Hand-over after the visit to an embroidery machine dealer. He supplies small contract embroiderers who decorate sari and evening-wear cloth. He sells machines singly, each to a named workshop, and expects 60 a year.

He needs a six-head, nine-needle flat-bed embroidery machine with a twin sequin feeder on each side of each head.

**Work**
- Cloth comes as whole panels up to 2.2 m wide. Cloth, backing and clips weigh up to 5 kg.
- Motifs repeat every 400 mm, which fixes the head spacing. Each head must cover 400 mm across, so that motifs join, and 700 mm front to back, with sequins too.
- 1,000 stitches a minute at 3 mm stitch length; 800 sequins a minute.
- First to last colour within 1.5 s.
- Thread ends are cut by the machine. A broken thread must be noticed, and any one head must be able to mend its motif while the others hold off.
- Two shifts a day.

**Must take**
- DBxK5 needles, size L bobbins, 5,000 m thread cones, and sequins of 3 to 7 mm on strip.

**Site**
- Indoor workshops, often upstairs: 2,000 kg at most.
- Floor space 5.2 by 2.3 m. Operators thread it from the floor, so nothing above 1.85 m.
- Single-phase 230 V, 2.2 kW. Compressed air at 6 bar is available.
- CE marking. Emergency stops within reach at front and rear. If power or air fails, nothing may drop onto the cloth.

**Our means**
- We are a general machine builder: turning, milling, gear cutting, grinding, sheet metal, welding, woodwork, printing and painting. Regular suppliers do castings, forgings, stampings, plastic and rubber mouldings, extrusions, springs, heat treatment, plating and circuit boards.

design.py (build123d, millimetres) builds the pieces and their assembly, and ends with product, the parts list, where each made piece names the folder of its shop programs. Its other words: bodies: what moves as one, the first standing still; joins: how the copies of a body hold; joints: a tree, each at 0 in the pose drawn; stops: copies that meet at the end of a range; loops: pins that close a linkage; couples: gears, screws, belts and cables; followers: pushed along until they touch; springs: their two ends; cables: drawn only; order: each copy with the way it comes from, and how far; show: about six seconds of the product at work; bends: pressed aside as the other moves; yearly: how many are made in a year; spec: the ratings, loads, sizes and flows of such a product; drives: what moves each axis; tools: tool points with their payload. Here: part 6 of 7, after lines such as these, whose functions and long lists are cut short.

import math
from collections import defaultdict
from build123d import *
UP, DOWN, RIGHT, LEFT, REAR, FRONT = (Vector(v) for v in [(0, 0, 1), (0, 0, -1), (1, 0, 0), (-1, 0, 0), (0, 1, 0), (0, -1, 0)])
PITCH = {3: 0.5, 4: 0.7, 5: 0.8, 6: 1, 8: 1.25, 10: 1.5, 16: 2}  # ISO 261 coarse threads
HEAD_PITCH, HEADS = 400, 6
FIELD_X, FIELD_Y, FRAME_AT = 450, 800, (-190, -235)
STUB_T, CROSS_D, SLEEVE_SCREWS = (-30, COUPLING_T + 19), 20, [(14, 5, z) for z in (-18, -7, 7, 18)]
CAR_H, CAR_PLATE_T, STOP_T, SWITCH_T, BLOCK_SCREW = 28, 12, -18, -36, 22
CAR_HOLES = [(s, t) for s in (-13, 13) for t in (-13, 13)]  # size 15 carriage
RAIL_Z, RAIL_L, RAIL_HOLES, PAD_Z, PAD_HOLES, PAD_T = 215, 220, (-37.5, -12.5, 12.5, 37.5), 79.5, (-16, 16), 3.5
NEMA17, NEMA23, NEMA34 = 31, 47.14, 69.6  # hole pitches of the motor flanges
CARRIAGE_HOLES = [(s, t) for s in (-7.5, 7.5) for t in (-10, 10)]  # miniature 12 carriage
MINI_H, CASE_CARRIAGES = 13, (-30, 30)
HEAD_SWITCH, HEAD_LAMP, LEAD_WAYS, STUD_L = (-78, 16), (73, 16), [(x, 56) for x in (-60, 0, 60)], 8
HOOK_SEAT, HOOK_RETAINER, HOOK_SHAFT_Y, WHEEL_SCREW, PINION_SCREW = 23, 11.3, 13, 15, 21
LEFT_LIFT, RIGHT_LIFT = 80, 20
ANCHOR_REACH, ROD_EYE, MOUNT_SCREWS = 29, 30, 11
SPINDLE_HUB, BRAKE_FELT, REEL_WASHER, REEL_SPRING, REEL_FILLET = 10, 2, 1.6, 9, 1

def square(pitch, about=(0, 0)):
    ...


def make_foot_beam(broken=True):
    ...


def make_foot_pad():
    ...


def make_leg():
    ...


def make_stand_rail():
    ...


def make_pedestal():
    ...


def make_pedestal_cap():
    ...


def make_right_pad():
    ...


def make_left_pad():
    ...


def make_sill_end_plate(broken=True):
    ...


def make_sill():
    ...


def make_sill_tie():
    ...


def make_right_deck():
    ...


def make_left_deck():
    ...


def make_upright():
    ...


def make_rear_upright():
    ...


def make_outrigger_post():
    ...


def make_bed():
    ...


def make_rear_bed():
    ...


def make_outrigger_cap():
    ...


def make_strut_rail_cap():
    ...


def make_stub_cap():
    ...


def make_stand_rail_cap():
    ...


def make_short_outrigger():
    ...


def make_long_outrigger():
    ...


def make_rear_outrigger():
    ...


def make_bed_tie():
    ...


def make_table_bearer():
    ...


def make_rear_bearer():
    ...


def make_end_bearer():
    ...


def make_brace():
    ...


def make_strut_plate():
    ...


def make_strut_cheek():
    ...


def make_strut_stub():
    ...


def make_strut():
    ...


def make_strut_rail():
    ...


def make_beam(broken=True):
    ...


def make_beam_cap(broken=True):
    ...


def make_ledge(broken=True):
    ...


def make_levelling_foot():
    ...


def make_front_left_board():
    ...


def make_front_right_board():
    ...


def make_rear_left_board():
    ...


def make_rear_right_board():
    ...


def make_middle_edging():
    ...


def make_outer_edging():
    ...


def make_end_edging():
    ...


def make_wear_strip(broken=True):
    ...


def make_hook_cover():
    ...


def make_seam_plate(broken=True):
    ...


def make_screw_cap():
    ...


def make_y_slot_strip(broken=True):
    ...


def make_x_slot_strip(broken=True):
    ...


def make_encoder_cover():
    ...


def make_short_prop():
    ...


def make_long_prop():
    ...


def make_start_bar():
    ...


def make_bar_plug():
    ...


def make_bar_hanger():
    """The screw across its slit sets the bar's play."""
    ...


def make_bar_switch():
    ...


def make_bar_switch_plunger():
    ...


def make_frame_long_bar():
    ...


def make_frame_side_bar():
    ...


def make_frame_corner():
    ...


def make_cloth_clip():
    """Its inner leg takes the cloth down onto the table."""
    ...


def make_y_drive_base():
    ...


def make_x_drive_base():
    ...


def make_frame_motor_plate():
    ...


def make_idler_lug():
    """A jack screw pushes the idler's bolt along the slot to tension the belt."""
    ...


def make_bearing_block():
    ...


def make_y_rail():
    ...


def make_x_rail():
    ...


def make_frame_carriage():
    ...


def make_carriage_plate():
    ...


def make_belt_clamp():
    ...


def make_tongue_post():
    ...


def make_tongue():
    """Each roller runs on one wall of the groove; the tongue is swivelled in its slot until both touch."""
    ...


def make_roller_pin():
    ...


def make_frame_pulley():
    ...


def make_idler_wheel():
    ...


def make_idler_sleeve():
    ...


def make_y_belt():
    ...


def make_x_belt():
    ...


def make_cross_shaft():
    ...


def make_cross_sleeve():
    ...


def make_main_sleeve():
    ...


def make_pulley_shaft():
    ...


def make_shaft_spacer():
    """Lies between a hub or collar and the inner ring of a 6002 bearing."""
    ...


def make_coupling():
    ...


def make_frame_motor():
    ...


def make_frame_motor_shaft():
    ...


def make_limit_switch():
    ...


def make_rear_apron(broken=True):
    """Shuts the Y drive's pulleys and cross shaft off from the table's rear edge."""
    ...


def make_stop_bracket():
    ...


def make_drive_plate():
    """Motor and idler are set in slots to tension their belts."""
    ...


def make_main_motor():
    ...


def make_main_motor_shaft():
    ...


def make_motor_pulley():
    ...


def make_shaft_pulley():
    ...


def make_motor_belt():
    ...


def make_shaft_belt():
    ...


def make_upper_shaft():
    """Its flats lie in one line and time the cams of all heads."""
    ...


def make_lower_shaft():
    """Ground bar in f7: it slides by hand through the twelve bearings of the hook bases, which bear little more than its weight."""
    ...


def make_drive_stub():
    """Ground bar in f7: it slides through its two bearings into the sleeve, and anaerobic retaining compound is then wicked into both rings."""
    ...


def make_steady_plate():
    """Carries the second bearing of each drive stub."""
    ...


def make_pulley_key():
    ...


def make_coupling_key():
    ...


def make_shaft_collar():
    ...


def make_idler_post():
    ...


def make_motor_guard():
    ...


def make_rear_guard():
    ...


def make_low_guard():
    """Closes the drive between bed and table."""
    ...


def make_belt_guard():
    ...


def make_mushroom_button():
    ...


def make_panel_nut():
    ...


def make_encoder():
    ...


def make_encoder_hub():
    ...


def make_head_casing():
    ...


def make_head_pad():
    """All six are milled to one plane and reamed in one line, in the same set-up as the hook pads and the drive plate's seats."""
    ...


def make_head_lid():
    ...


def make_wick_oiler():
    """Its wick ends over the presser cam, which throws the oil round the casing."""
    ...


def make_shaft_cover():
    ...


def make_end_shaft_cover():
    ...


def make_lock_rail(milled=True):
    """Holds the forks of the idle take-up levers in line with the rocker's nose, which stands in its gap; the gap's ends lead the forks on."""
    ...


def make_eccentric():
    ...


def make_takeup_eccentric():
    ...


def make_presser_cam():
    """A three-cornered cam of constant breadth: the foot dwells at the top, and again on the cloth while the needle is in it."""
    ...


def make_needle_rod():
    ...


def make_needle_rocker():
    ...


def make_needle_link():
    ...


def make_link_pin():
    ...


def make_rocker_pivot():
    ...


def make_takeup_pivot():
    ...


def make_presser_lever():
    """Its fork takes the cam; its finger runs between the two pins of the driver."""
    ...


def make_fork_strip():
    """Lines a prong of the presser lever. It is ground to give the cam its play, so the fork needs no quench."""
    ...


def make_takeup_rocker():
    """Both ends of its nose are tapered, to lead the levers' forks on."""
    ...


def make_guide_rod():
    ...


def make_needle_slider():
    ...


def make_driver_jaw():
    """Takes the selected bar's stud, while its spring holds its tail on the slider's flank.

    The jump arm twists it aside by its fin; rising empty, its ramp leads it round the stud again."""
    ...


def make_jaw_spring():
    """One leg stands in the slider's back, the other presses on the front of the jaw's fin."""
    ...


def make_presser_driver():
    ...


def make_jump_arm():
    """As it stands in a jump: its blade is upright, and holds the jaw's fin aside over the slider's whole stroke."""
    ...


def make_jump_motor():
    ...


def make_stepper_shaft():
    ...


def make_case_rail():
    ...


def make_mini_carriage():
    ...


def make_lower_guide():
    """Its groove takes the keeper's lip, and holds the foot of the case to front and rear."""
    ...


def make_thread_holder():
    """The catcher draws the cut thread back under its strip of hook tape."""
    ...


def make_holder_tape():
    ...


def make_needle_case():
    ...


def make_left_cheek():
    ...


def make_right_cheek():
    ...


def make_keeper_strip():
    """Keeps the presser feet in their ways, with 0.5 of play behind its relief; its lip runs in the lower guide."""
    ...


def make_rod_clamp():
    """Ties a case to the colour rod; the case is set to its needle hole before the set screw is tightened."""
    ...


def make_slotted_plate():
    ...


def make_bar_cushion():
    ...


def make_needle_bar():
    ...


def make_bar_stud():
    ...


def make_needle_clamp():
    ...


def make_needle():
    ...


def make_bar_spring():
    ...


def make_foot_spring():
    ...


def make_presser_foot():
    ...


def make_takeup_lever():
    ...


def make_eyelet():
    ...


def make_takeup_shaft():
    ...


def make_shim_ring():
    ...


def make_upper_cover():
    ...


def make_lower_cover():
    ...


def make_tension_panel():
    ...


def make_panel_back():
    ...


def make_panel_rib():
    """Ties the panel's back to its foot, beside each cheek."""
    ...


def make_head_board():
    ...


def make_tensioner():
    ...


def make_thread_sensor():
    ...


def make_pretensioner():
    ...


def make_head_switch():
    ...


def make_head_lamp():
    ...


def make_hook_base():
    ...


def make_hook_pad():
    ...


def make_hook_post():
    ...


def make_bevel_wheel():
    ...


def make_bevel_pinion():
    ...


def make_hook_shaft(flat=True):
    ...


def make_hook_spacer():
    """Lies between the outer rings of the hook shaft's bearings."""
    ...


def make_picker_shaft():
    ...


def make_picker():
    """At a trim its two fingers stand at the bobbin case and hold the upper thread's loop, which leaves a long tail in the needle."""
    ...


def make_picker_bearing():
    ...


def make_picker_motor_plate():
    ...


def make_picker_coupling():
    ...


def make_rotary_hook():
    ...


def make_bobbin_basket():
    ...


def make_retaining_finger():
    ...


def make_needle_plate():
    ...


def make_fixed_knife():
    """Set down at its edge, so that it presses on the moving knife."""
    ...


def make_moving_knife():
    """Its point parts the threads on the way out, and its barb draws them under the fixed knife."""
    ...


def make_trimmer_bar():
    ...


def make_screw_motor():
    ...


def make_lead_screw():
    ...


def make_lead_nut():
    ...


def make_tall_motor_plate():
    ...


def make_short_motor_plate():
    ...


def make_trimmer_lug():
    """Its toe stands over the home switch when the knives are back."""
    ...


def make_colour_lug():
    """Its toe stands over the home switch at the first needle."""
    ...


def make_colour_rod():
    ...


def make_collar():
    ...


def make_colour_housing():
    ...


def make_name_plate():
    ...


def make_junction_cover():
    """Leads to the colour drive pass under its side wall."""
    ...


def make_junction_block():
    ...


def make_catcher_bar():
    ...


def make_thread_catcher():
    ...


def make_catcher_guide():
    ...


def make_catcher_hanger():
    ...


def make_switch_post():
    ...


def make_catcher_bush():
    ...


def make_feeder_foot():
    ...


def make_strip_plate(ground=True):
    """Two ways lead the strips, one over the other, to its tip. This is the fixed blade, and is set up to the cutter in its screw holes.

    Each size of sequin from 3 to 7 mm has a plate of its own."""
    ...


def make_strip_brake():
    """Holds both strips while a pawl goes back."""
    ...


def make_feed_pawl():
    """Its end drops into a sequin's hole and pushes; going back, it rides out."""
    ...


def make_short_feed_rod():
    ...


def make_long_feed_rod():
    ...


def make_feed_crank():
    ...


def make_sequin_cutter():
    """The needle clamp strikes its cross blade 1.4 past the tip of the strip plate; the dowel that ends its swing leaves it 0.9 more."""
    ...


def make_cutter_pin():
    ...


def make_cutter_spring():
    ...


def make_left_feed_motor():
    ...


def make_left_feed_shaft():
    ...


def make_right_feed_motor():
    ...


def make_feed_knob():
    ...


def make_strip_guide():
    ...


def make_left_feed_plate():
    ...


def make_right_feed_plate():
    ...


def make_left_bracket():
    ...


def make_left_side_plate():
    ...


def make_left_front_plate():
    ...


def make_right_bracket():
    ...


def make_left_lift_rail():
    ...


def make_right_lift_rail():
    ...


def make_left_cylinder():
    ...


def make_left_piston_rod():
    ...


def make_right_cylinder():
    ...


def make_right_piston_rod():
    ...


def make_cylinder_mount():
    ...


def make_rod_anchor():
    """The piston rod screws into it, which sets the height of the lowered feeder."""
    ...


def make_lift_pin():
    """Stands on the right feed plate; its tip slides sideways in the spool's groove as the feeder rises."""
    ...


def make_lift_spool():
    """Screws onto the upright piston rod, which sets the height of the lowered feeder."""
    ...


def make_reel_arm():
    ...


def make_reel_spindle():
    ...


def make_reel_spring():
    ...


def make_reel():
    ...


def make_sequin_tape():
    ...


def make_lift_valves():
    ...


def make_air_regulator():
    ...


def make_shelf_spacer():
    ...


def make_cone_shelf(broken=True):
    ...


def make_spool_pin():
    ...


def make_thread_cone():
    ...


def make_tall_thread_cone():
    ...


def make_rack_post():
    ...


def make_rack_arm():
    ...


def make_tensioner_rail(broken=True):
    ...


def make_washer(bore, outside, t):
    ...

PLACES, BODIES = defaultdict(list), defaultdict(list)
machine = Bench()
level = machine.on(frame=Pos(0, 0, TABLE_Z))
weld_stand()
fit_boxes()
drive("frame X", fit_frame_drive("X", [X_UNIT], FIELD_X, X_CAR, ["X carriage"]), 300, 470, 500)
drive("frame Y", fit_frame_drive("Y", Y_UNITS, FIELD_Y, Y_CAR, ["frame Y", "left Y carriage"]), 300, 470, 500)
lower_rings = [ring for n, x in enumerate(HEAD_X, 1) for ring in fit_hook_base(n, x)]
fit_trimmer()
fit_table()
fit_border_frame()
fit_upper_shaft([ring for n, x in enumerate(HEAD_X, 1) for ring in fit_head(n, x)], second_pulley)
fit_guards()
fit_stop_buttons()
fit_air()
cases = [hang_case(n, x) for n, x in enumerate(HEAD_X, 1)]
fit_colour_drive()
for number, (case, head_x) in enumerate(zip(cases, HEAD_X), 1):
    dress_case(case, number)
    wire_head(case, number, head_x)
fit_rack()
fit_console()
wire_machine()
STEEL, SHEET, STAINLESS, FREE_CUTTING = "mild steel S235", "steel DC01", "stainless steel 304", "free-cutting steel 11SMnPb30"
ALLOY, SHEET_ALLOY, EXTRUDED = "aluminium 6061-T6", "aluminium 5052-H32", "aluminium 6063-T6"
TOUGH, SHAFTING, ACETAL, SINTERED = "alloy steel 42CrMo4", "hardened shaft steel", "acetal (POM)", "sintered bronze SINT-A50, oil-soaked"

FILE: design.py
PAINT, WHITE, GOLD, BOX_PAINT, CABINET_PAINT = "#b9bfb0 paint", "#e9e7e0 paint", "#e2b050 anodised aluminium", "#bcc6cc paint", "#d6d6d0 paint"
BROWN, BLACK, ZINC, GROUND = "#4e3428 plastic", "black plastic", "zinc steel", "steel"
BAR_SWITCH = "start and stop bar switch, self-centring plunger, 24 V"
Y_GUIDE, X_GUIDE = (f"profile rail guide size 15, rail {travel + 80} long, with carriage" for travel in (FIELD_Y, FIELD_X))
CASE_GUIDE = f"miniature profile rail guide size 12, rail {RAIL_L} long, with two carriages"
LEFT_GUIDE, RIGHT_GUIDE = (f"miniature profile rail guide size 12, rail {length} long, with carriage" for length in (120, 70))
IDLER = "toothed idler HTD 5M, 24 teeth, on ball bearings, bore 8"
FRAME_MOTOR = "three-phase stepper motor NEMA 34, 9 N m, 5.8 A"
SERVO = "AC servo motor with encoder, 110 flange, 230 V 1.5 kW, 4.8 N m, 3000 rpm"
ENCODER = "hollow-shaft encoder, bore 15, 1000 pulses and index, 5 V"
JUMP_MOTOR = "stepper motor NEMA 17 x 34, short shaft, 0.28 N m, 1 A"
THIN_BEARING = "ball bearing 6808 ZZ, 40 x 52 x 7"
LEFT_MOTOR, RIGHT_MOTOR = "stepper motor NEMA 17 x 40, double shaft, 0.42 N m, 1 A", "stepper motor NEMA 17 x 34, 0.28 N m, 1 A"
SCREW_MOTOR = "closed-loop stepper motor NEMA 23, 1.2 N m, 2.8 A, with 1000-line encoder, lead screw Tr10 x 8 (P2) and long nut"
LEFT_CYLINDER, RIGHT_CYLINDER = (f"double-acting air cylinder, bore 16, stroke {stroke}, with elbow fittings" for stroke in (LEFT_LIFT, RIGHT_LIFT))
HOOK = "rotary hook for size L bobbins, with basket and bobbin case"


def made(material, finish, folder, **words):
    return {"folder": folder, "material": material, "finish": finish, **words}


def bought(name, material, grams, finish, threads=None, **words):
    return {"bought": name, "material": material, "grams": grams, "finish": finish, **({"threads": threads} if threads else {}), **words}


def thread(d, start, way, length, male=False, pitch=None):
    return {"male": male, "d": d, "pitch": pitch or PITCH[d], "from": list(Vector(start)), "to": list(Vector(start) + way * length)}


def cone_of(colour):
    return bought(f"cone of embroidery thread, 5000 m, shade {colour[1:]}", "PET", 160, colour + " plastic")


CAR_THREADS = [thread(4, (*p, CAR_H), DOWN, 5) for p in CAR_HOLES]
MINI_THREADS = [thread(3, (*p, MINI_H), DOWN, 3.5) for p in CARRIAGE_HOLES]
NEMA17_THREADS = [thread(3, p, DOWN, 4.5) for p in square(NEMA17)]
BUTTON_THREADS = [thread(22, (0, 0, 0), DOWN, 18, True, 1.5)]
PULLEY_THREADS = [thread(5, (0, 15.5, -20), FRONT, 8)]
SLEEVE_THREADS = [thread(5, (x, -0.75, z), FRONT, 12) for x, _, z in SLEEVE_SCREWS]
STUD_THREADS = [thread(4, (0, 0, 0), DOWN, STUD_L, True, -1.4)]
NOSE_THREADS, ROD_THREADS = [thread(10, (0, 0, 0), UP, 9, True, 1)], [thread(5, (0, 0, ROD_EYE - 8), UP, 14, True)]

PIECES = {
    "Foot beam": made(STEEL, PAINT, "foot_beam"),
    "Foot pad": made(STEEL, PAINT, "foot_pad"),
    "Leg": made(STEEL, PAINT, "leg"),
    "Stand rail": made(STEEL, PAINT, "stand_rail"),
    "Stand rail cap": made(STEEL, PAINT, "stand_rail_cap"),
    "Pedestal": made(STEEL, PAINT, "pedestal"),
    "Pedestal cap": made(STEEL, PAINT, "pedestal_cap"),
    "Right pad": made(STEEL, PAINT, "right_pad"),
    "Left pad": made(STEEL, PAINT, "left_pad"),
    "Sill end plate": made(STEEL, PAINT, "sill_end_plate"),
    "Sill": made(STEEL, PAINT, "sill"),
    "Sill tie": made(STEEL, PAINT, "sill_tie"),
    "Right deck": made(STEEL, PAINT, "right_deck"),
    "Left deck": made(STEEL, PAINT, "left_deck"),
    "Upright": made(STEEL, PAINT, "upright"),
    "Rear upright": made(STEEL, PAINT, "rear_upright"),
    "Outrigger post": made(STEEL, PAINT, "outrigger_post"),
    "Bed": made(STEEL, PAINT, "bed"),
    "Rear bed": made(STEEL, PAINT, "rear_bed"),
    "Short outrigger": made(STEEL, PAINT, "short_outrigger"),
    "Long outrigger": made(STEEL, PAINT, "long_outrigger"),
    "Outrigger cap": made(STEEL, PAINT, "outrigger_cap"),
    "Rear outrigger": made(STEEL, PAINT, "rear_outrigger"),
    "Bed tie": made(STEEL, PAINT, "bed_tie"),
    "Table bearer": made(STEEL, PAINT, "table_bearer"),
    "Rear bearer": made(STEEL, PAINT, "rear_bearer"),
    "End bearer": made(STEEL, PAINT, "end_bearer"),
    "Brace": made(STEEL, PAINT, "brace"),
    "Strut plate": made(STEEL, PAINT, "strut_plate"),
    "Strut cheek": made(STEEL, PAINT, "strut_cheek"),
    "Strut stub": made(STEEL, PAINT, "strut_stub"),
    "Stub cap": made(STEEL, PAINT, "stub_cap"),
    "Strut": made(STEEL, PAINT, "strut"),
    "Strut rail": made(STEEL, PAINT, "strut_rail"),
    "Strut rail cap": made(STEEL, PAINT, "strut_rail_cap"),
    "Beam": made(STEEL, PAINT, "beam"),
    "Beam cap": made(STEEL, PAINT, "beam_cap"),
    "Ledge": made(STEEL, PAINT, "ledge"),
    "Levelling foot": bought("levelling foot M16 x 100, base 80, 800 kg", "zinc steel", 250, "blackened steel", [thread(16, (0, 0, 0), UP, 100, True)]),
    "Front left board": made("plywood", "#e6e6e2 paint", "front_left_board"),
    "Front right board": made("plywood", "#e6e6e2 paint", "front_right_board"),
    "Rear left board": made("plywood", "#e6e6e2 paint", "rear_left_board"),
    "Rear right board": made("plywood", "#e6e6e2 paint", "rear_right_board"),
    "Middle edging": made("PVC", BROWN, "middle_edging"),
    "Outer edging": made("PVC", BROWN, "outer_edging"),
    "End edging": made("PVC", BROWN, "end_edging"),
    "Wear strip": made(STAINLESS, "stainless steel", "wear_strip"),
    "Hook cover": made(STAINLESS, "stainless steel", "hook_cover"),
    "Seam plate": made(STEEL, ZINC, "seam_plate"),
    "Screw cap": bought("flush press-in cover cap for a 20 mm counterbore", "LDPE", 0.8, "#e6e6e2 plastic"),
    "Y slot strip": made(STAINLESS, "stainless steel", "y_slot_strip"),
    "X slot strip": made(STAINLESS, "stainless steel", "x_slot_strip"),
    "Encoder cover": made(STAINLESS, "stainless steel", "encoder_cover"),
    "Short prop": made(STEEL, ZINC, "short_prop"),
    "Long prop": made(STEEL, ZINC, "long_prop"),
    "Start bar": made(STAINLESS, "chrome", "start_bar"),
    "Bar plug": bought("ribbed end plug for a tube of 20 x 2", "LDPE", 2, BLACK),
    "Bar hanger": made(ACETAL, BLACK, "bar_hanger"),
    "Bar switch": bought(BAR_SWITCH, "steel", 520, "black paint"),
    "Bar switch plunger": bought(BAR_SWITCH, "steel", 130, "blackened steel", [thread(4, (-97, 0, -8), UP, 12)]),
    "Frame long bar": made(EXTRUDED, "aluminium", "frame_long_bar"),
    "Frame side bar": made(EXTRUDED, "aluminium", "frame_side_bar"),
    "Frame corner": made(STAINLESS, "stainless steel", "frame_corner"),
    "Cloth clip": bought("spring clip for a 12 mm border frame, 290 long", "spring steel", 45, "stainless steel", flexible=True),
    "Y drive base": made(STEEL, PAINT, "y_drive_base"),
    "X drive base": made(STEEL, PAINT, "x_drive_base"),
    "Frame motor plate": made(STEEL, PAINT, "frame_motor_plate"),
    "Idler lug": made(STEEL, PAINT, "idler_lug"),
    "Bearing block": made(ALLOY, "aluminium", "bearing_block"),
    "Y rail": bought(Y_GUIDE, "bearing steel", 1280, GROUND),
    "X rail": bought(X_GUIDE, "bearing steel", 770, GROUND),
    "Y carriage": bought(Y_GUIDE, "bearing steel", 180, GROUND, CAR_THREADS),
    "X carriage": bought(X_GUIDE, "bearing steel", 180, GROUND, CAR_THREADS),
    "Carriage plate": made(ALLOY, "aluminium", "carriage_plate"),
    "Belt clamp": made(STEEL, ZINC, "belt_clamp"),
    "Tongue post": made(STEEL, ZINC, "tongue_post"),
    "Tongue": made(STEEL, "blackened steel", "tongue"),
    "Roller pin": made(TOUGH, GROUND, "roller_pin"),
    "Frame pulley": bought("timing pulley HTD 5M, 24 teeth, 25 mm belt, bore 15 with keyway", ALLOY, 85, "aluminium", PULLEY_THREADS),
    "Idler wheel": bought(IDLER, ALLOY, 90, "aluminium"),
    "Idler sleeve": bought(IDLER, "bearing steel", 30, GROUND),
    "Y belt": bought("timing belt HTD 5M, 25 wide, open, 2010 long", "rubber", 190, "black rubber"),

    "X belt": bought("timing belt HTD 5M, 25 wide, open, 1310 long", "rubber", 125, "black rubber"),
    "Cross shaft": made(SHAFTING, GROUND, "cross_shaft"),
    "Cross sleeve": bought("rigid clamping coupling 40 x 50, bores 15 and 20", ALLOY, 125, "aluminium", SLEEVE_THREADS),
    "Main sleeve": bought("rigid clamping coupling 40 x 50, bores 15 and 15", "steel", 390, "blackened steel", SLEEVE_THREADS),
    "Pulley shaft": made(SHAFTING, GROUND, "pulley_shaft"),
    "Shaft spacer": made(FREE_CUTTING, "blackened steel", "shaft_spacer"),
    "Coupling": bought("jaw coupling 32 x 40, bores 15 and 14 with keyways", ALLOY, 75, "aluminium", [thread(5, (0, 16, z), FRONT, 9) for z in (8, 32)]),
    "Frame motor": bought(FRAME_MOTOR, "steel", 5250, "black paint"),
    "Frame motor shaft": bought(FRAME_MOTOR, "steel", 50, GROUND),
    "Limit switch": bought("inductive limit switch, 24 V, 4 mm range on all metals (factor 1)", "PBT", 25, "orange plastic"),
    "Drive plate": made(STEEL, PAINT, "drive_plate"),
    "Main motor": bought(SERVO, "steel", 6860, "black paint"),
    "Main motor shaft": bought(SERVO, "steel", 140, GROUND),
    "Motor pulley": bought("timing pulley HTD 5M, 24 teeth, 25 mm belt, bore 19 with keyway", "steel", 190, "blackened steel", PULLEY_THREADS),
    "Shaft pulley": bought("timing pulley HTD 5M, 48 teeth, 25 mm belt, bore 15 with keyway", ALLOY, 350, "aluminium", PULLEY_THREADS),
    "Motor belt": bought("timing belt HTD 5M, 25 wide, 570 long", "rubber", 55, "black rubber"),
    "Shaft belt": bought("timing belt HTD 5M, 25 wide, 690 long", "rubber", 65, "black rubber"),
    "Upper shaft": made(SHAFTING, GROUND, "upper_shaft"),
    "Lower shaft": made(SHAFTING, GROUND, "lower_shaft"),
    "Drive stub": made(SHAFTING, GROUND, "drive_stub"),
    "Steady plate": made(STEEL, PAINT, "steady_plate"),
    "Pulley key": bought("parallel key DIN 6885 A 5 x 5 x 25", "steel C45", 5, GROUND),
    "Coupling key": bought("parallel key DIN 6885 A 5 x 5 x 16", "steel C45", 3, GROUND),
    "Shaft collar": bought("shaft collar DIN 705 A, bore 15", "steel", 29, ZINC, [thread(6, (0, 12.5, 6), FRONT, 5)]),
    "Idler post": made(STEEL, ZINC, "idler_post"),
    "Motor guard": made(SHEET, PAINT, "motor_guard"),
    "Rear guard": made(SHEET, PAINT, "rear_guard"),
    "Low guard": made(SHEET, PAINT, "low_guard"),
    "Belt guard": made(SHEET, PAINT, "belt_guard"),
    "Rear apron": made(SHEET, PAINT, "rear_apron"),
    "Stop bracket": made(SHEET, "yellow paint", "stop_bracket"),
    "Mushroom button": bought("mushroom emergency stop, short body, 22 mm fixing, 40 mm head, twist release, 2 NC, 24 V", "PA6", 50, "red plastic", BUTTON_THREADS),
    "Panel nut": bought("panel nut M22 x 1.5", "PA6", 2, BLACK, [thread(22, (0, 0, 0), UP, 6, False, 1.5)]),
    "Encoder": bought(ENCODER, ALLOY, 90, "black paint"),
    "Encoder hub": bought(ENCODER, "steel", 25, GROUND, [thread(4, (0, 12, 24), FRONT, 4.5)]),
    "Head casing": made("cast iron", "#d9dad4 paint", "head_casing"),
    "Head pad": made(STEEL, PAINT, "head_pad"),
    "Head lid": made(SHEET, "#d9dad4 paint", "head_lid"),
    "Wick oiler": bought("drive-in wick oiler with lid, shank 6.35, tube 44 long", "brass", 9, "brass"),
    "Shaft cover": made(SHEET, PAINT, "shaft_cover"),
    "End shaft cover": made(SHEET, PAINT, "end_shaft_cover"),
    "Lock rail": made(STEEL, "blackened steel", "lock_rail"),
    "Eccentric": made(TOUGH, GROUND, "eccentric"),
    "Takeup eccentric": made(TOUGH, GROUND, "takeup_eccentric"),
    "Presser cam": made(TOUGH, GROUND, "presser_cam"),
    "Needle rod": made("aluminium 7075-T6", "aluminium", "needle_rod"),
    "Needle rocker": made("aluminium 7075-T6", "aluminium", "needle_rocker"),
    "Needle link": made("aluminium 7075-T6", "aluminium", "needle_link"),
    "Link pin": made(TOUGH, GROUND, "link_pin"),
    "Rocker pivot": made(TOUGH, GROUND, "rocker_pivot"),
    "Takeup pivot": made(TOUGH, GROUND, "takeup_pivot"),
    "Presser lever": made(TOUGH, GROUND, "presser_lever"),
    "Fork strip": made("tool steel O1", GROUND, "fork_strip"),
    "Takeup rocker": made("aluminium 7075-T6", "aluminium", "takeup_rocker"),
    "Guide rod": made(SHAFTING, GROUND, "guide_rod"),
    "Needle slider": made("phosphor bronze", "bronze", "needle_slider"),
    "Driver jaw": made(ACETAL, "white plastic", "driver_jaw"),
    "Jaw spring": bought("torsion spring 0.6 x 13.2, 4 turns, fitted 50 degrees wound up", "spring steel", 0.3, GROUND, flexible=True),
    "Presser driver": made("phosphor bronze", "bronze", "presser_driver"),
    "Jump arm": made("aluminium 7075-T6", "aluminium", "jump_arm"),
    "Jump motor": bought(JUMP_MOTOR, "steel", 215, "black paint", NEMA17_THREADS),
    "Jump motor shaft": bought(JUMP_MOTOR, "steel", 5, GROUND),
    "Right feed shaft": bought(RIGHT_MOTOR, "steel", 5, GROUND),
    "Case rail": bought(CASE_GUIDE, "bearing steel", 105, GROUND),
    "Case carriage": bought(CASE_GUIDE, "bearing steel", 34, GROUND, MINI_THREADS),
    "Left lift carriage": bought(LEFT_GUIDE, "bearing steel", 34, GROUND, MINI_THREADS),
    "Right lift carriage": bought(RIGHT_GUIDE, "bearing steel", 34, GROUND, MINI_THREADS),
    "Lower guide": made(ACETAL, "white plastic", "lower_guide"),
    "Thread holder": made(STAINLESS, "stainless steel", "thread_holder"),
    "Holder tape": bought("self-adhesive hook tape, 24 x 9", "PA6", 0.2, BLACK),
    "Needle case": made(ALLOY, "aluminium", "needle_case"),
    "Left cheek": made(ALLOY, WHITE, "left_cheek"),
    "Right cheek": made(ALLOY, WHITE, "right_cheek"),
    "Keeper strip": made(STAINLESS, "stainless steel", "keeper_strip"),
    "Rod clamp": made(ALLOY, "aluminium", "rod_clamp"),
    "Slotted plate": made(STAINLESS, "stainless steel", "slotted_plate"),
    "Bar cushion": made("rubber NBR", "black rubber", "bar_cushion"),
    "Needle bar": made(SHAFTING, "chrome", "needle_bar"),
    "Bar stud": made(STEEL, "blackened steel", "bar_stud"),
    "Needle clamp": made(FREE_CUTTING, "blackened steel", "needle_clamp"),
    "Needle": bought("embroidery needle DBxK5, size 11", "steel", 0.3, "chrome"),
    "Bar spring": made("spring steel", "blackened steel", "bar_spring"),
    "Foot spring": made("spring steel", "blackened steel", "foot_spring"),
    "Presser foot": made(STAINLESS, "chrome", "presser_foot"),
    "Takeup lever": made("PA6-GF30", "#55565a plastic", "takeup_lever"),
    "Eyelet": bought("flanged ceramic thread eyelet, bore 1.8, shank 3.3 x 4", "ceramic", 0.15, "white plastic"),
    "Takeup shaft": made(SHAFTING, GROUND, "takeup_shaft"),
    "Shim ring": bought("shim ring DIN 988, 8 x 14 x 1", "steel", 0.8, GROUND),
    "Upper cover": made(SHEET, WHITE, "upper_cover"),
    "Lower cover": made(SHEET, WHITE, "lower_cover"),
    "Tension panel": made("ABS", "#e9e7e0 plastic", "tension_panel"),
    "Panel back": made(SHEET_ALLOY, WHITE, "panel_back"),
    "Panel rib": made(SHEET_ALLOY, WHITE, "panel_rib"),
    "Head board": made("FR4", "green plastic", "head_board"),
    "Tensioner": bought("thread tensioner with check spring and a self-tapping stud", "ABS", 9, "#2a2a2c plastic", STUD_THREADS),
    "Thread sensor": bought("rotary thread-break sensor, 5 V", "ABS", 4, "#b9b6aa plastic", STUD_THREADS),
    "Pretensioner": bought("thread pretensioner with a self-tapping stud", "ABS", 5, BLACK, STUD_THREADS),
    "Rack tensioner": bought("thread pretensioner with an M4 stud", "ABS", 5, BLACK, [thread(4, (0, 0, 0), DOWN, STUD_L, True)]),
    "Head switch": bought("snap-in miniature toggle switch, 6 mm hole, 30 V 1 A", "PA6", 4, "chrome"),
    "Head lamp": bought("press-in LED indicator, 6 mm hole, green, 20 mA", "PC", 1, "green plastic"),
    "Hook base": made("cast iron", "grey paint", "hook_base"),
    "Hook pad": made(STEEL, PAINT, "hook_pad"),
    "Hook post": made(FREE_CUTTING, ZINC, "hook_post"),
    "Bevel wheel": bought("bevel gear, module 1, 32 teeth, bore 15", "steel", 40, "blackened steel", [thread(4, (0, 12, WHEEL_SCREW), FRONT, 4.5)]),
    "Bevel pinion": bought("bevel gear, module 1, 16 teeth, bore 6", "steel", 9, "blackened steel", [thread(3, (0, 6.5, PINION_SCREW), FRONT, 3.5)]),
    "Hook shaft": made(TOUGH, GROUND, "hook_shaft"),
    "Hook spacer": made(FREE_CUTTING, "blackened steel", "hook_spacer"),
    "Picker shaft": made(FREE_CUTTING, GROUND, "picker_shaft"),
    "Picker": made(STAINLESS, "stainless steel", "picker"),
    "Picker bearing": made(ACETAL, "white plastic", "picker_bearing"),
    "Picker motor plate": made(STEEL, PAINT, "picker_motor_plate"),
    "Picker coupling": bought("helical coupling 19 x 25, bores 5 and 8", ALLOY, 15, "aluminium", [thread(4, (0, 9.5, z), FRONT, deep) for z, deep in ((4, 7), (21, 5.5))]),
    "Picker motor": bought(JUMP_MOTOR, "steel", 215, "black paint", NEMA17_THREADS),
    "Picker motor shaft": bought(JUMP_MOTOR, "steel", 5, GROUND),
    "Rotary hook": bought(HOOK, "steel", 32, "chrome", [thread(4, (0, 8, 17.5), FRONT, 4)]),
    "Bobbin basket": bought(HOOK, "steel", 26, GROUND),
    "Retaining finger": made(STAINLESS, "stainless steel", "retaining_finger"),
    "Needle plate": made(STAINLESS, "chrome", "needle_plate"),
    "Fixed knife": made("spring steel", GROUND, "fixed_knife", flexible=True),
    "Moving knife": made("spring steel", GROUND, "moving_knife"),
    "Trimmer bar": made(STEEL, GROUND, "trimmer_bar"),
    "Screw motor": bought(SCREW_MOTOR, "steel", 700, "black paint"),
    "Lead screw": bought(SCREW_MOTOR, "steel", 120, GROUND),
    "Lead nut": bought(SCREW_MOTOR, "brass", 25, "brass"),
    "Tall motor plate": made(STEEL, PAINT, "tall_motor_plate"),
    "Short motor plate": made(STEEL, PAINT, "short_motor_plate"),
    "Trimmer lug": made(ALLOY, "aluminium", "trimmer_lug"),
    "Colour lug": made(ALLOY, "aluminium", "colour_lug"),
    "Colour rod": made(SHAFTING, GROUND, "colour_rod"),
    "Collar": bought("shaft collar DIN 705 A, bore 8", "steel", 9, ZINC, [thread(4, (0, 8, 4), FRONT, 4)]),
    "Colour housing": made(SHEET, "#dcdcd6 paint", "colour_housing"),
    "Name plate": made("brass C260", "brass", "name_plate"),
    "Junction cover": made(SHEET, "#b4b6ac paint", "junction_cover"),
    "Junction block": bought("fused junction block, 8 ways of 5 poles (24 V, bus and halt line), 2 A fuses", "PA6", 220, "grey plastic"),
    "Catcher bar": made(EXTRUDED, "aluminium", "catcher_bar"),
    "Thread catcher": made(STAINLESS, "stainless steel", "thread_catcher"),
    "Catcher guide": made(SHAFTING, GROUND, "catcher_guide"),
    "Catcher hanger": made(STEEL, PAINT, "catcher_hanger"),
    "Switch post": made(STEEL, PAINT, "switch_post"),
    "Catcher bush": bought("linear ball bush LM10UU, 10 x 19 x 29", "steel", 30, GROUND),
    "Feeder foot": made(ALLOY, GOLD, "feeder_foot"),
    "Strip plate": made("stainless steel 420", GROUND, "strip_plate"),
    "Strip brake": bought("self-adhesive felt pad 20 x 6 x 4", "felt", 0.2, "white plastic"),
    "Feed pawl": made("spring steel", GROUND, "feed_pawl", flexible=True),
    "Short feed rod": made("stainless steel 420", GROUND, "short_feed_rod"),
    "Long feed rod": made("stainless steel 420", GROUND, "long_feed_rod"),
    "Feed crank": made("aluminium 7075-T6", "aluminium", "feed_crank"),
    "Sequin cutter": made("stainless steel 420", GROUND, "sequin_cutter"),
    "Cutter pin": made(TOUGH, GROUND, "cutter_pin"),
    "Cutter spring": bought("torsion spring 0.6 x 5.6, 4 turns, fitted 40 degrees wound up", "spring steel", 0.2, GROUND, flexible=True),
    "Left feed motor": bought(LEFT_MOTOR, "steel", 270, "black paint", NEMA17_THREADS),
    "Left feed shaft": bought(LEFT_MOTOR, "steel", 13, GROUND),
    "Right feed motor": bought(RIGHT_MOTOR, "steel", 215, "black paint", NEMA17_THREADS),
    "Feed knob": made(ALLOY, GOLD, "feed_knob"),
    "Strip guide": made("brass C360", "brass", "strip_guide"),
    "Left feed plate": made(ALLOY, GOLD, "left_feed_plate"),
    "Right feed plate": made(ALLOY, GOLD, "right_feed_plate"),
    "Left bracket": made(ALLOY, "aluminium", "left_bracket"),
    "Left side plate": made(ALLOY, GOLD, "left_side_plate"),
    "Left front plate": made(ALLOY, GOLD, "left_front_plate"),
    "Right bracket": made(SHEET_ALLOY, GOLD, "right_bracket"),
    "Left lift rail": bought(LEFT_GUIDE, "bearing steel", 78, GROUND),
    "Right lift rail": bought(RIGHT_GUIDE, "bearing steel", 46, GROUND),
    "Left cylinder": bought(LEFT_CYLINDER, STAINLESS, 85, "aluminium", NOSE_THREADS),
    "Left piston rod": bought(LEFT_CYLINDER, STAINLESS, 24, "chrome", ROD_THREADS),
    "Right cylinder": bought(RIGHT_CYLINDER, STAINLESS, 52, "aluminium", NOSE_THREADS),
    "Right piston rod": bought(RIGHT_CYLINDER, STAINLESS, 14, "chrome", ROD_THREADS),
    "Cylinder mount": made(ALLOY, "aluminium", "cylinder_mount"),
    "Rod anchor": made(FREE_CUTTING, ZINC, "rod_anchor"),
    "Lift pin": made(FREE_CUTTING, "blackened steel", "lift_pin"),
    "Lift spool": made("brass C360", "brass", "lift_spool"),
    "Reel arm": made("structural steel S355", "#b9782a zinc steel", "reel_arm"),
    "Reel spindle": made(FREE_CUTTING, "chrome", "reel_spindle"),
    "Reel spring": made("spring steel", "blackened steel", "reel_spring"),
    "Brake felt": bought("felt washer 8 x 16 x 2", "felt", 0.1, "white plastic"),
    "Reel washer": bought("ptfe washer M8, 8.4 x 16 x 1.6", "PTFE", 0.51, "white plastic"),
    "Reel": made("PS", "#2860c0 plastic", "reel"),
    "Pale reel": made("PS", "#efe6b8 plastic", "reel"),
    "Sequin tape": bought("sequin tape, a band 5 wide and 0.18 thick, 70 m", "PET", 60, "#5a2c18 plastic"),
    "Lift valves": bought("two-station 5/2 solenoid valve block with throttles and pilot check valves, 24 V 2 W, 6 mm supply through, 4 mm outlets", ALLOY, 160, "aluminium"),
    "Air regulator": bought("air filter-regulator G1/4 with gauge and pressure switch", ALLOY, 380, "aluminium"),
    "Shelf spacer": made(STEEL, ZINC, "shelf_spacer"),
    "Cone shelf": made(SHEET_ALLOY, WHITE, "cone_shelf"),
    "Spool pin": bought("spool pin 90 long, with an M4 stud", "PA6", 8, "white plastic", [thread(4, (0, 0, 0), DOWN, 6, True)]),
    "Black cone": cone_of("#18181a"),
    "White cone": cone_of("#ecebe6"),
    "Red cone": cone_of("#c4202c"),
    "Teal cone": cone_of("#35b0b4"),
    "Yellow cone": cone_of("#e8a020"),
    "Green cone": cone_of("#2f9a3c"),
    "Tall cone": cone_of("#e4e0d4"),
    "Rack post": made(FREE_CUTTING, "chrome", "rack_post"),
    "Rack arm": made(ALLOY, WHITE, "rack_arm"),
    "Tensioner rail": made(SHEET_ALLOY, "#dddbd0 paint", "tensioner_rail"),
    "Eye rail": made(SHEET_ALLOY, "#dddbd0 paint", "eye_rail"),
    "Console shell": made("PA12", "#ecebe8 plastic", "console_shell"),
    "Console chin": made("PA12", "#ecebe8 plastic", "console_chin"),
    "Disk drive": bought("3.5 inch disk drive emulator, short, push-in bezel, 5 V", "ABS", 120, "grey plastic"),
    "Console back": made(SHEET, WHITE, "console_back"),
    "Display": bought("10.4 inch colour LCD panel computer, 24 V 12 W", "glass", 750, "#3c403c plastic"),
    "Key board": made("FR4", "green plastic", "key_board"),
    "Wide key": bought("tact key switch with a 22 x 12 cap", "ABS", 2, "#b4c81e plastic"),
    "Blue key": bought("tact key switch with a blue 15 mm cap", "ABS", 2, "#2c50a0 plastic"),
    "Green key": bought("tact key switch with a green 15 mm cap", "ABS", 2, "#109060 plastic"),
    "Red key": bought("tact key switch with a red 15 mm cap", "ABS", 2, "#d83820 plastic"),
    "Grey key": bought("tact key switch with a grey 15 mm cap", "ABS", 2, "#c8c8c8 plastic"),
    "Console neck": made(STEEL, ZINC, "console_neck"),
    "Neck flange": made(STEEL, ZINC, "neck_flange"),
    "Box end": made(SHEET, BOX_PAINT, "box_end"),
    "Box side": made(SHEET, BOX_PAINT, "box_side"),
    "Box lid": made(SHEET, BOX_PAINT, "box_lid"),
    "Transformer": bought("transformer 230 V to 110 V, 1 kVA, with thermal cut-out, 10 A output fuse and shrouded terminals", "steel", 14000, "dark grey paint"),
    "Cabinet shell": made(SHEET, CABINET_PAINT, "cabinet_shell"),
    "Cabinet end": made(SHEET, CABINET_PAINT, "cabinet_end"),
    "Cabinet foot": made(STEEL, CABINET_PAINT, "cabinet_foot"),
    "Cabinet back": made(STEEL, CABINET_PAINT, "cabinet_back"),
    "Earth lug": bought("ring terminal M4 for 2.5 mm2, with a toothed face", "copper", 1, ZINC),
    "Servo amplifier": bought("AC servo amplifier 230 V, 1.5 kW, 20 A peak", ALLOY, 1800, "dark grey paint"),
    "X driver": bought("three-phase microstepping driver 110 V AC, 6 A, for X", ALLOY, 900, "black paint"),
    "Y driver": bought("three-phase microstepping driver 110 V AC, 6 A, for Y", ALLOY, 900, "black paint"),
    "Power supply": bought("enclosed power supply 230 V to 24 V, 600 W, fused", ALLOY, 1300, "aluminium"),
    "Controller": bought("embroidery motion controller with four 3 A stepper outputs, encoder inputs and RS-485, 24 V 10 W", "steel", 800, "grey paint"),
    "Contactor": bought("four-pole contactor 230 V AC or 24 V DC, 25 A, with auxiliary contact, 24 V coil", "PA6", 420, "grey plastic"),
    "Fuse block": bought("fused distribution block, 24 V 40 A, five ways: 15, 7.5, 3, 1 and 1 A", "PA6", 90, "grey plastic"),
    "Cabinet fan": bought("fan 80 x 25, 24 V 2 W", "PBT", 85, BLACK),
    "Main switch": bought("two-pole main switch with 16 A circuit breaker, 22 mm fixing", "PA6", 40, "red plastic", BUTTON_THREADS),
    "Cable bush": bought("push-in split cable bush with strain relief, 32 mm hole", "rubber", 8, "black rubber"),
    "Lead bush": bought("push-in split cable bush with strain relief, 22 mm hole", "rubber", 3, "black rubber"),
    "Mains gland": {"bought": "GLAND M16"},
    "Standoff": {"bought": "STANDOFF M3x8"},
    "Frame roller": {"bought": "BEARING 626"},
    "Link bush": bought("sintered bronze bush 6 x 10 x 6", SINTERED, 1.99, "bronze"),
    "Pivot bush": bought("sintered bronze bush 8 x 12 x 8", SINTERED, 3.32, "bronze"),
    "Cap screw M3x6": {"bought": "ISO4762 M3x6"},
    "Cap screw M3x8": {"bought": "ISO4762 M3x8"},
    "Cap screw M3x10": {"bought": "ISO4762 M3x10"},
    "Cap screw M3x12": {"bought": "ISO4762 M3x12"},
    "Cap screw M3x20": {"bought": "ISO4762 M3x20"},
    "Cap screw M3x25": {"bought": "ISO4762 M3x25"},
    "Cap screw M4x10": {"bought": "ISO4762 M4x10"},
    "Cap screw M4x12": {"bought": "ISO4762 M4x12"},
    "Cap screw M4x16": {"bought": "ISO4762 M4x16"},
    "Cap screw M4x25": {"bought": "ISO4762 M4x25"},
    "Cap screw M4x30": {"bought": "ISO4762 M4x30"},
    "Cap screw M4x45": {"bought": "ISO4762 M4x45"},
    "Cap screw M5x10": {"bought": "ISO4762 M5x10"},
    "Cap screw M5x16": {"bought": "ISO4762 M5x16"},
    "Cap screw M5x50": {"bought": "ISO4762 M5x50"},
    "Cap screw M5x60": {"bought": "ISO4762 M5x60"},
    "Cap screw M5x90": {"bought": "ISO4762 M5x90"},
    "Cap screw M5x100": {"bought": "ISO4762 M5x100"},
    "Cap screw M6x10": {"bought": "ISO4762 M6x10"},
    "Cap screw M6x12": {"bought": "ISO4762 M6x12"},
    "Cap screw M6x16": {"bought": "ISO4762 M6x16"},
    "Cap screw M6x30": {"bought": "ISO4762 M6x30"},
    "Cap screw M6x40": {"bought": "ISO4762 M6x40"},
    "Cap screw M6x80": {"bought": "ISO4762 M6x80"},
    "Cap screw M6x90": {"bought": "ISO4762 M6x90"},
    "Cap screw M8x30": {"bought": "ISO4762 M8x30"},
    "Cap screw M8x35": {"bought": "ISO4762 M8x35"},
    "Cap screw M8x55": {"bought": "ISO4762 M8x55"},
    "Cap screw M8x110": {"bought": "ISO4762 M8x110"},
    "Button screw M3x6": {"bought": "ISO7380 M3x6"},
    "Button screw M3x8": {"bought": "ISO7380 M3x8"},
    "Button screw M4x5": {"bought": "ISO7380 M4x5"},
    "Button screw M4x6": {"bought": "ISO7380 M4x6"},
    "Button screw M4x8": {"bought": "ISO7380 M4x8"},
    "Button screw M4x10": {"bought": "ISO7380 M4x10"},
    "Button screw M4x12": {"bought": "ISO7380 M4x12"},
    "Button screw M5x10": {"bought": "ISO7380 M5x10"},
    "Sunk screw M3x5": {"bought": "ISO10642 M3x5"},
    "Sunk screw M3x8": {"bought": "ISO10642 M3x8"},
    "Sunk screw M3x10": {"bought": "ISO10642 M3x10"},
    "Sunk screw M4x8": {"bought": "ISO10642 M4x8"},
    "Sunk screw M4x12": {"bought": "ISO10642 M4x12"},
    "Set screw M3x4": {"bought": "ISO4026 M3x4"},
    "Set screw M3x6": {"bought": "ISO4026 M3x6"},
    "Set screw M3x8": {"bought": "ISO4026 M3x8"},
    "Set screw M4x4": {"bought": "ISO4026 M4x4"},
    "Set screw M4x5": {"bought": "ISO4026 M4x5"},
    "Set screw M4x6": {"bought": "ISO4026 M4x6"},
    "Set screw M4x8": {"bought": "ISO4026 M4x8"},
    "Set screw M5x6": {"bought": "ISO4026 M5x6"},
    "Set screw M5x8": {"bought": "ISO4026 M5x8"},
    "Set screw M5x10": {"bought": "ISO4026 M5x10"},
    "Set screw M6x6": {"bought": "ISO4026 M6x6"},
    "Tapping screw 2.9x9.5": {"bought": "TAPPING 2.9x9.5"},
    "Tapping screw 3.9x19": {"bought": "TAPPING 3.9x19"},
    "Tapping screw 3.9x25": {"bought": "TAPPING 3.9x25"},
    "Dowel 3x20": {"bought": "ISO2338 3x20"},
    "Dowel 3x24": {"bought": "ISO2338 3x24"},
    "Dowel 6x16": {"bought": "ISO2338 6x16"},
    "Stud M10x70": {"bought": "ROD M10x70"},
    "E-clip 5": {"bought": "DIN6799 5"},
    "E-clip 6": {"bought": "DIN6799 6"},
    "E-clip 8": {"bought": "DIN6799 8"},
    "Clinch nut M3": {"bought": "CLINCH M3"},
    "Clinch nut M4": {"bought": "CLINCH M4"},
    "Clinch nut M6": {"bought": "CLINCH M6"},
    "Wood screw 3x16": {"bought": "WOOD 3x16"},
    "Nut M8": {"bought": "ISO4032 M8"},
    "Nut M16": {"bought": "ISO4032 M16"},
    "Large washer M3": bought("large washer ISO7093 M3, 9 x 0.8", "mild steel", 0.35, ZINC),
    "Large washer M4": bought("large washer ISO7093 M4, 12 x 1", "mild steel", 0.77, ZINC),
    "Large washer M5": bought("large washer ISO7093 M5, 15 x 1", "mild steel", 1.21, ZINC),
    "Inner ring 688": {"bought": "BEARING 688"},
    "Inner ring 6002": {"bought": "BEARING 6002"},
    "Inner ring 6802": {"bought": "BEARING 6802"},
    "Inner ring 6808": bought(THIN_BEARING, "bearing steel", 12, GROUND),
    "Inner ring 6902": {"bought": "BEARING 6902"},
    "Outer ring 688": {"bought": "BEARING 688"},
    "Outer ring 6002": {"bought": "BEARING 6002"},
    "Outer ring 6802": {"bought": "BEARING 6802"},
    "Outer ring 6808": bought(THIN_BEARING, "bearing steel", 21, GROUND),
    "Outer ring 6902": {"bought": "BEARING 6902"},
}


def copies(name, piece):
    return [place * piece for place in PLACES[name]]


def all_heads(**moves):
    return {f"{joint.replace('_', ' ')} {n + 1}": round(value, 2) for joint, value in moves.items() for n in range(HEADS)}


if __name__ == "__main__":
    assembly = Compound(children=[
        *copies("Foot beam", make_foot_beam()),  # Foot beam
        *copies("Foot pad", make_foot_pad()),  # Foot pad
        *copies("Leg", make_leg()),  # Leg
        *copies("Stand rail", make_stand_rail()),  # Stand rail
        *copies("Stand rail cap", make_stand_rail_cap()),  # Stand rail cap
        *copies("Pedestal", make_pedestal()),  # Pedestal
        *copies("Pedestal cap", make_pedestal_cap()),  # Pedestal cap
        *copies("Right pad", make_right_pad()),  # Right pad
        *copies("Left pad", make_left_pad()),  # Left pad
        *copies("Sill end plate", make_sill_end_plate()),  # Sill end plate
        *copies("Sill", make_sill()),  # Sill
        *copies("Sill tie", make_sill_tie()),  # Sill tie
        *copies("Right deck", make_right_deck()),  # Right deck
        *copies("Left deck", make_left_deck()),  # Left deck
        *copies("Upright", make_upright()),  # Upright
        *copies("Rear upright", make_rear_upright()),  # Rear upright
        *copies("Outrigger post", make_outrigger_post()),  # Outrigger post
        *copies("Bed", make_bed()),  # Bed
        *copies("Rear bed", make_rear_bed()),  # Rear bed
        *copies("Short outrigger", make_short_outrigger()),  # Short outrigger
        *copies("Long outrigger", make_long_outrigger()),  # Long outrigger
        *copies("Outrigger cap", make_outrigger_cap()),  # Outrigger cap
        *copies("Rear outrigger", make_rear_outrigger()),  # Rear outrigger
        *copies("Bed tie", make_bed_tie()),  # Bed tie
        *copies("Table bearer", make_table_bearer()),  # Table bearer
        *copies("Rear bearer", make_rear_bearer()),  # Rear bearer
        *copies("End bearer", make_end_bearer()),  # End bearer
        *copies("Brace", make_brace()),  # Brace
        *copies("Strut plate", make_strut_plate()),  # Strut plate
        *copies("Strut cheek", make_strut_cheek()),  # Strut cheek
        *copies("Strut stub", make_strut_stub()),  # Strut stub
        *copies("Stub cap", make_stub_cap()),  # Stub cap
        *copies("Strut", make_strut()),  # Strut
        *copies("Strut rail", make_strut_rail()),  # Strut rail
        *copies("Strut rail cap", make_strut_rail_cap()),  # Strut rail cap
        *copies("Beam", make_beam()),  # Beam
        *copies("Beam cap", make_beam_cap()),  # Beam cap
        *copies("Ledge", make_ledge()),  # Ledge
        *copies("Levelling foot", make_levelling_foot()),  # Levelling foot
        *copies("Front left board", make_front_left_board()),  # Front left board
        *copies("Front right board", make_front_right_board()),  # Front right board
        *copies("Rear left board", make_rear_left_board()),  # Rear left board
        *copies("Rear right board", make_rear_right_board()),  # Rear right board
        *copies("Middle edging", make_middle_edging()),  # Middle edging
        *copies("Outer edging", make_outer_edging()),  # Outer edging
        *copies("End edging", make_end_edging()),  # End edging
        *copies("Wear strip", make_wear_strip()),  # Wear strip
        *copies("Hook cover", make_hook_cover()),  # Hook cover
        *copies("Seam plate", make_seam_plate()),  # Seam plate
        *copies("Screw cap", make_screw_cap()),  # Screw cap
        *copies("Y slot strip", make_y_slot_strip()),  # Y slot strip
        *copies("X slot strip", make_x_slot_strip()),  # X slot strip
        *copies("Encoder cover", make_encoder_cover()),  # Encoder cover
        *copies("Short prop", make_short_prop()),  # Short prop
        *copies("Long prop", make_long_prop()),  # Long prop
        *copies("Start bar", make_start_bar()),  # Start bar
        *copies("Bar plug", make_bar_plug()),  # Bar plug
        *copies("Bar hanger", make_bar_hanger()),  # Bar hanger
        *copies("Bar switch", make_bar_switch()),  # Bar switch
        *copies("Bar switch plunger", make_bar_switch_plunger()),  # Bar switch plunger
        *copies("Frame long bar", make_frame_long_bar()),  # Frame long bar
        *copies("Frame side bar", make_frame_side_bar()),  # Frame side bar
        *copies("Frame corner", make_frame_corner()),  # Frame corner
        *copies("Cloth clip", make_cloth_clip()),  # Cloth clip
        *copies("Y drive base", make_y_drive_base()),  # Y drive base
        *copies("X drive base", make_x_drive_base()),  # X drive base
        *copies("Frame motor plate", make_frame_motor_plate()),  # Frame motor plate
        *copies("Idler lug", make_idler_lug()),  # Idler lug
        *copies("Bearing block", make_bearing_block()),  # Bearing block
        *copies("Y rail", make_y_rail()),  # Y rail
        *copies("X rail", make_x_rail()),  # X rail
        *copies("Y carriage", make_frame_carriage()),  # Y carriage
        *copies("X carriage", make_frame_carriage()),  # X carriage
        *copies("Carriage plate", make_carriage_plate()),  # Carriage plate
        *copies("Belt clamp", make_belt_clamp()),  # Belt clamp
        *copies("Tongue post", make_tongue_post()),  # Tongue post
        *copies("Tongue", make_tongue()),  # Tongue
        *copies("Roller pin", make_roller_pin()),  # Roller pin
        *copies("Frame pulley", make_frame_pulley()),  # Frame pulley
        *copies("Idler wheel", make_idler_wheel()),  # Idler wheel
        *copies("Idler sleeve", make_idler_sleeve()),  # Idler sleeve
        *copies("Y belt", make_y_belt()),  # Y belt
        *copies("X belt", make_x_belt()),  # X belt
        *copies("Cross shaft", make_cross_shaft()),  # Cross shaft
        *copies("Cross sleeve", make_cross_sleeve()),  # Cross sleeve
        *copies("Main sleeve", make_main_sleeve()),  # Main sleeve
        *copies("Pulley shaft", make_pulley_shaft()),  # Pulley shaft
        *copies("Shaft spacer", make_shaft_spacer()),  # Shaft spacer
        *copies("Coupling", make_coupling()),  # Coupling
        *copies("Frame motor", make_frame_motor()),  # Frame motor
        *copies("Frame motor shaft", make_frame_motor_shaft()),  # Frame motor shaft
        *copies("Limit switch", make_limit_switch()),  # Limit switch
        *copies("Drive plate", make_drive_plate()),  # Drive plate
        *copies("Main motor", make_main_motor()),  # Main motor
        *copies("Main motor shaft", make_main_motor_shaft()),  # Main motor shaft
        *copies("Motor pulley", make_motor_pulley()),  # Motor pulley
        *copies("Shaft pulley", make_shaft_pulley()),  # Shaft pulley
        *copies("Motor belt", make_motor_belt()),  # Motor belt
        *copies("Shaft belt", make_shaft_belt()),  # Shaft belt
        *copies("Upper shaft", make_upper_shaft()),  # Upper shaft
        *copies("Lower shaft", make_lower_shaft()),  # Lower shaft
        *copies("Drive stub", make_drive_stub()),  # Drive stub
        *copies("Steady plate", make_steady_plate()),  # Steady plate
        *copies("Pulley key", make_pulley_key()),  # Pulley key
        *copies("Coupling key", make_coupling_key()),  # Coupling key
        *copies("Shaft collar", make_shaft_collar()),  # Shaft collar
        *copies("Idler post", make_idler_post()),  # Idler post
        *copies("Motor guard", make_motor_guard()),  # Motor guard
        *copies("Rear guard", make_rear_guard()),  # Rear guard
        *copies("Low guard", make_low_guard()),  # Low guard
        *copies("Belt guard", make_belt_guard()),  # Belt guard
        *copies("Rear apron", make_rear_apron()),  # Rear apron
        *copies("Stop bracket", make_stop_bracket()),  # Stop bracket
        *copies("Mushroom button", make_mushroom_button()),  # Mushroom button
        *copies("Panel nut", make_panel_nut()),  # Panel nut
        *copies("Encoder", make_encoder()),  # Encoder
        *copies("Encoder hub", make_encoder_hub()),  # Encoder hub
        *copies("Head casing", make_head_casing()),  # Head casing
        *copies("Head pad", make_head_pad()),  # Head pad
        *copies("Head lid", make_head_lid()),  # Head lid
        *copies("Wick oiler", make_wick_oiler()),  # Wick oiler
        *copies("Shaft cover", make_shaft_cover()),  # Shaft cover
        *copies("End shaft cover", make_end_shaft_cover()),  # End shaft cover
        *copies("Lock rail", make_lock_rail()),  # Lock rail
        *copies("Eccentric", make_eccentric()),  # Eccentric
        *copies("Takeup eccentric", make_takeup_eccentric()),  # Takeup eccentric
        *copies("Presser cam", make_presser_cam()),  # Presser cam
        *copies("Needle rod", make_needle_rod()),  # Needle rod
        *copies("Needle rocker", make_needle_rocker()),  # Needle rocker
        *copies("Needle link", make_needle_link()),  # Needle link
        *copies("Link pin", make_link_pin()),  # Link pin
        *copies("Rocker pivot", make_rocker_pivot()),  # Rocker pivot
        *copies("Takeup pivot", make_takeup_pivot()),  # Takeup pivot
        *copies("Presser lever", make_presser_lever()),  # Presser lever
        *copies("Fork strip", make_fork_strip()),  # Fork strip
        *copies("Takeup rocker", make_takeup_rocker()),  # Takeup rocker
        *copies("Guide rod", make_guide_rod()),  # Guide rod
        *copies("Needle slider", make_needle_slider()),  # Needle slider
        *copies("Driver jaw", make_driver_jaw()),  # Driver jaw
        *copies("Jaw spring", make_jaw_spring()),  # Jaw spring
        *copies("Presser driver", make_presser_driver()),  # Presser driver
        *copies("Jump arm", make_jump_arm()),  # Jump arm
        *copies("Jump motor", make_jump_motor()),  # Jump motor
        *copies("Jump motor shaft", make_stepper_shaft()),  # Jump motor shaft
        *copies("Right feed shaft", make_stepper_shaft()),  # Right feed shaft
        *copies("Case rail", make_case_rail()),  # Case rail
        *copies("Case carriage", make_mini_carriage()),  # Case carriage
        *copies("Left lift carriage", make_mini_carriage()),  # Left lift carriage
        *copies("Right lift carriage", make_mini_carriage()),  # Right lift carriage
        *copies("Lower guide", make_lower_guide()),  # Lower guide
        *copies("Thread holder", make_thread_holder()),  # Thread holder
        *copies("Holder tape", make_holder_tape()),  # Holder tape
        *copies("Needle case", make_needle_case()),  # Needle case
        *copies("Left cheek", make_left_cheek()),  # Left cheek
        *copies("Right cheek", make_right_cheek()),  # Right cheek
        *copies("Keeper strip", make_keeper_strip()),  # Keeper strip
        *copies("Rod clamp", make_rod_clamp()),  # Rod clamp
        *copies("Slotted plate", make_slotted_plate()),  # Slotted plate
        *copies("Bar cushion", make_bar_cushion()),  # Bar cushion
        *copies("Needle bar", make_needle_bar()),  # Needle bar
        *copies("Bar stud", make_bar_stud()),  # Bar stud
        *copies("Needle clamp", make_needle_clamp()),  # Needle clamp
        *copies("Needle", make_needle()),  # Needle
        *copies("Bar spring", make_bar_spring()),  # Bar spring
        *copies("Foot spring", make_foot_spring()),  # Foot spring
        *copies("Presser foot", make_presser_foot()),  # Presser foot
        *copies("Takeup lever", make_takeup_lever()),  # Takeup lever
        *copies("Eyelet", make_eyelet()),  # Eyelet
        *copies("Takeup shaft", make_takeup_shaft()),  # Takeup shaft
        *copies("Shim ring", make_shim_ring()),  # Shim ring
        *copies("Upper cover", make_upper_cover()),  # Upper cover
        *copies("Lower cover", make_lower_cover()),  # Lower cover
        *copies("Tension panel", make_tension_panel()),  # Tension panel
        *copies("Panel back", make_panel_back()),  # Panel back
        *copies("Panel rib", make_panel_rib()),  # Panel rib
        *copies("Head board", make_head_board()),  # Head board
        *copies("Tensioner", make_tensioner()),  # Tensioner
        *copies("Thread sensor", make_thread_sensor()),  # Thread sensor
        *copies("Pretensioner", make_pretensioner()),  # Pretensioner
        *copies("Rack tensioner", make_pretensioner()),  # Rack tensioner
        *copies("Head switch", make_head_switch()),  # Head switch
        *copies("Head lamp", make_head_lamp()),  # Head lamp
        *copies("Hook base", make_hook_base()),  # Hook base
        *copies("Hook pad", make_hook_pad()),  # Hook pad
        *copies("Hook post", make_hook_post()),  # Hook post
        *copies("Bevel wheel", make_bevel_wheel()),  # Bevel wheel
        *copies("Bevel pinion", make_bevel_pinion()),  # Bevel pinion
        *copies("Hook shaft", make_hook_shaft()),  # Hook shaft
        *copies("Hook spacer", make_hook_spacer()),  # Hook spacer
        *copies("Picker shaft", make_picker_shaft()),  # Picker shaft
        *copies("Picker", make_picker()),  # Picker
        *copies("Picker bearing", make_picker_bearing()),  # Picker bearing
        *copies("Picker motor plate", make_picker_motor_plate()),  # Picker motor plate
        *copies("Picker coupling", make_picker_coupling()),  # Picker coupling
        *copies("Picker motor", make_jump_motor()),  # Picker motor
        *copies("Picker motor shaft", make_stepper_shaft()),  # Picker motor shaft
        *copies("Rotary hook", make_rotary_hook()),  # Rotary hook
        *copies("Bobbin basket", make_bobbin_basket()),  # Bobbin basket
        *copies("Retaining finger", make_retaining_finger()),  # Retaining finger
        *copies("Needle plate", make_needle_plate()),  # Needle plate
        *copies("Fixed knife", make_fixed_knife()),  # Fixed knife
        *copies("Moving knife", make_moving_knife()),  # Moving knife

        *copies("Trimmer bar", make_trimmer_bar()),  # Trimmer bar
        *copies("Screw motor", make_screw_motor()),  # Screw motor
        *copies("Lead screw", make_lead_screw()),  # Lead screw
        *copies("Lead nut", make_lead_nut()),  # Lead nut
        *copies("Tall motor plate", make_tall_motor_plate()),  # Tall motor plate
        *copies("Short motor plate", make_short_motor_plate()),  # Short motor plate
        *copies("Trimmer lug", make_trimmer_lug()),  # Trimmer lug
        *copies("Colour lug", make_colour_lug()),  # Colour lug
        *copies("Colour rod", make_colour_rod()),  # Colour rod
        *copies("Collar", make_collar()),  # Collar
        *copies("Colour housing", make_colour_housing()),  # Colour housing
        *copies("Name plate", make_name_plate()),  # Name plate
        *copies("Junction cover", make_junction_cover()),  # Junction cover
        *copies("Junction block", make_junction_block()),  # Junction block
        *copies("Catcher bar", make_catcher_bar()),  # Catcher bar
        *copies("Thread catcher", make_thread_catcher()),  # Thread catcher
        *copies("Catcher guide", make_catcher_guide()),  # Catcher guide
        *copies("Catcher hanger", make_catcher_hanger()),  # Catcher hanger
        *copies("Switch post", make_switch_post()),  # Switch post
        *copies("Catcher bush", make_catcher_bush()),  # Catcher bush
        *copies("Feeder foot", make_feeder_foot()),  # Feeder foot
        *copies("Strip plate", make_strip_plate()),  # Strip plate
        *copies("Strip brake", make_strip_brake()),  # Strip brake
        *copies("Feed pawl", make_feed_pawl()),  # Feed pawl
        *copies("Short feed rod", make_short_feed_rod()),  # Short feed rod
        *copies("Long feed rod", make_long_feed_rod()),  # Long feed rod
        *copies("Feed crank", make_feed_crank()),  # Feed crank
        *copies("Sequin cutter", make_sequin_cutter()),  # Sequin cutter
        *copies("Cutter pin", make_cutter_pin()),  # Cutter pin
        *copies("Cutter spring", make_cutter_spring()),  # Cutter spring
        *copies("Left feed motor", make_left_feed_motor()),  # Left feed motor
        *copies("Left feed shaft", make_left_feed_shaft()),  # Left feed shaft
        *copies("Right feed motor", make_right_feed_motor()),  # Right feed motor
        *copies("Feed knob", make_feed_knob()),  # Feed knob
        *copies("Strip guide", make_strip_guide()),  # Strip guide
        *copies("Left feed plate", make_left_feed_plate()),  # Left feed plate
        *copies("Right feed plate", make_right_feed_plate()),  # Right feed plate
        *copies("Left bracket", make_left_bracket()),  # Left bracket
        *copies("Left side plate", make_left_side_plate()),  # Left side plate
        *copies("Left front plate", make_left_front_plate()),  # Left front plate
        *copies("Right bracket", make_right_bracket()),  # Right bracket
        *copies("Left lift rail", make_left_lift_rail()),  # Left lift rail
        *copies("Right lift rail", make_right_lift_rail()),  # Right lift rail
        *copies("Left cylinder", make_left_cylinder()),  # Left cylinder
        *copies("Left piston rod", make_left_piston_rod()),  # Left piston rod
        *copies("Right cylinder", make_right_cylinder()),  # Right cylinder
        *copies("Right piston rod", make_right_piston_rod()),  # Right piston rod
        *copies("Cylinder mount", make_cylinder_mount()),  # Cylinder mount
        *copies("Rod anchor", make_rod_anchor()),  # Rod anchor
        *copies("Lift pin", make_lift_pin()),  # Lift pin
        *copies("Lift spool", make_lift_spool()),  # Lift spool
        *copies("Reel arm", make_reel_arm()),  # Reel arm
        *copies("Reel spindle", make_reel_spindle()),  # Reel spindle
        *copies("Reel spring", make_reel_spring()),  # Reel spring
        *copies("Brake felt", make_washer(8, 16, BRAKE_FELT)),  # Brake felt
        *copies("Reel washer", make_washer(8.4, 16, REEL_WASHER)),  # Reel washer
        *copies("Reel", make_reel()),  # Reel
        *copies("Pale reel", make_reel()),  # Pale reel
        *copies("Sequin tape", make_sequin_tape()),  # Sequin tape
        *copies("Lift valves", make_lift_valves()),  # Lift valves
        *copies("Air regulator", make_air_regulator()),  # Air regulator
        *copies("Shelf spacer", make_shelf_spacer()),  # Shelf spacer
        *copies("Cone shelf", make_cone_shelf()),  # Cone shelf
        *copies("Spool pin", make_spool_pin()),  # Spool pin
        *copies("Black cone", make_thread_cone()),  # Black cone
        *copies("White cone", make_thread_cone()),  # White cone
        *copies("Red cone", make_thread_cone()),  # Red cone
        *copies("Teal cone", make_thread_cone()),  # Teal cone
        *copies("Yellow cone", make_thread_cone()),  # Yellow cone
        *copies("Green cone", make_tall_thread_cone()),  # Green cone
        *copies("Tall cone", make_tall_thread_cone()),  # Tall cone
        *copies("Rack post", make_rack_post()),  # Rack post
        *copies("Rack arm", make_rack_arm()),  # Rack arm
        *copies("Tensioner rail", make_tensioner_rail()),  # Tensioner rail
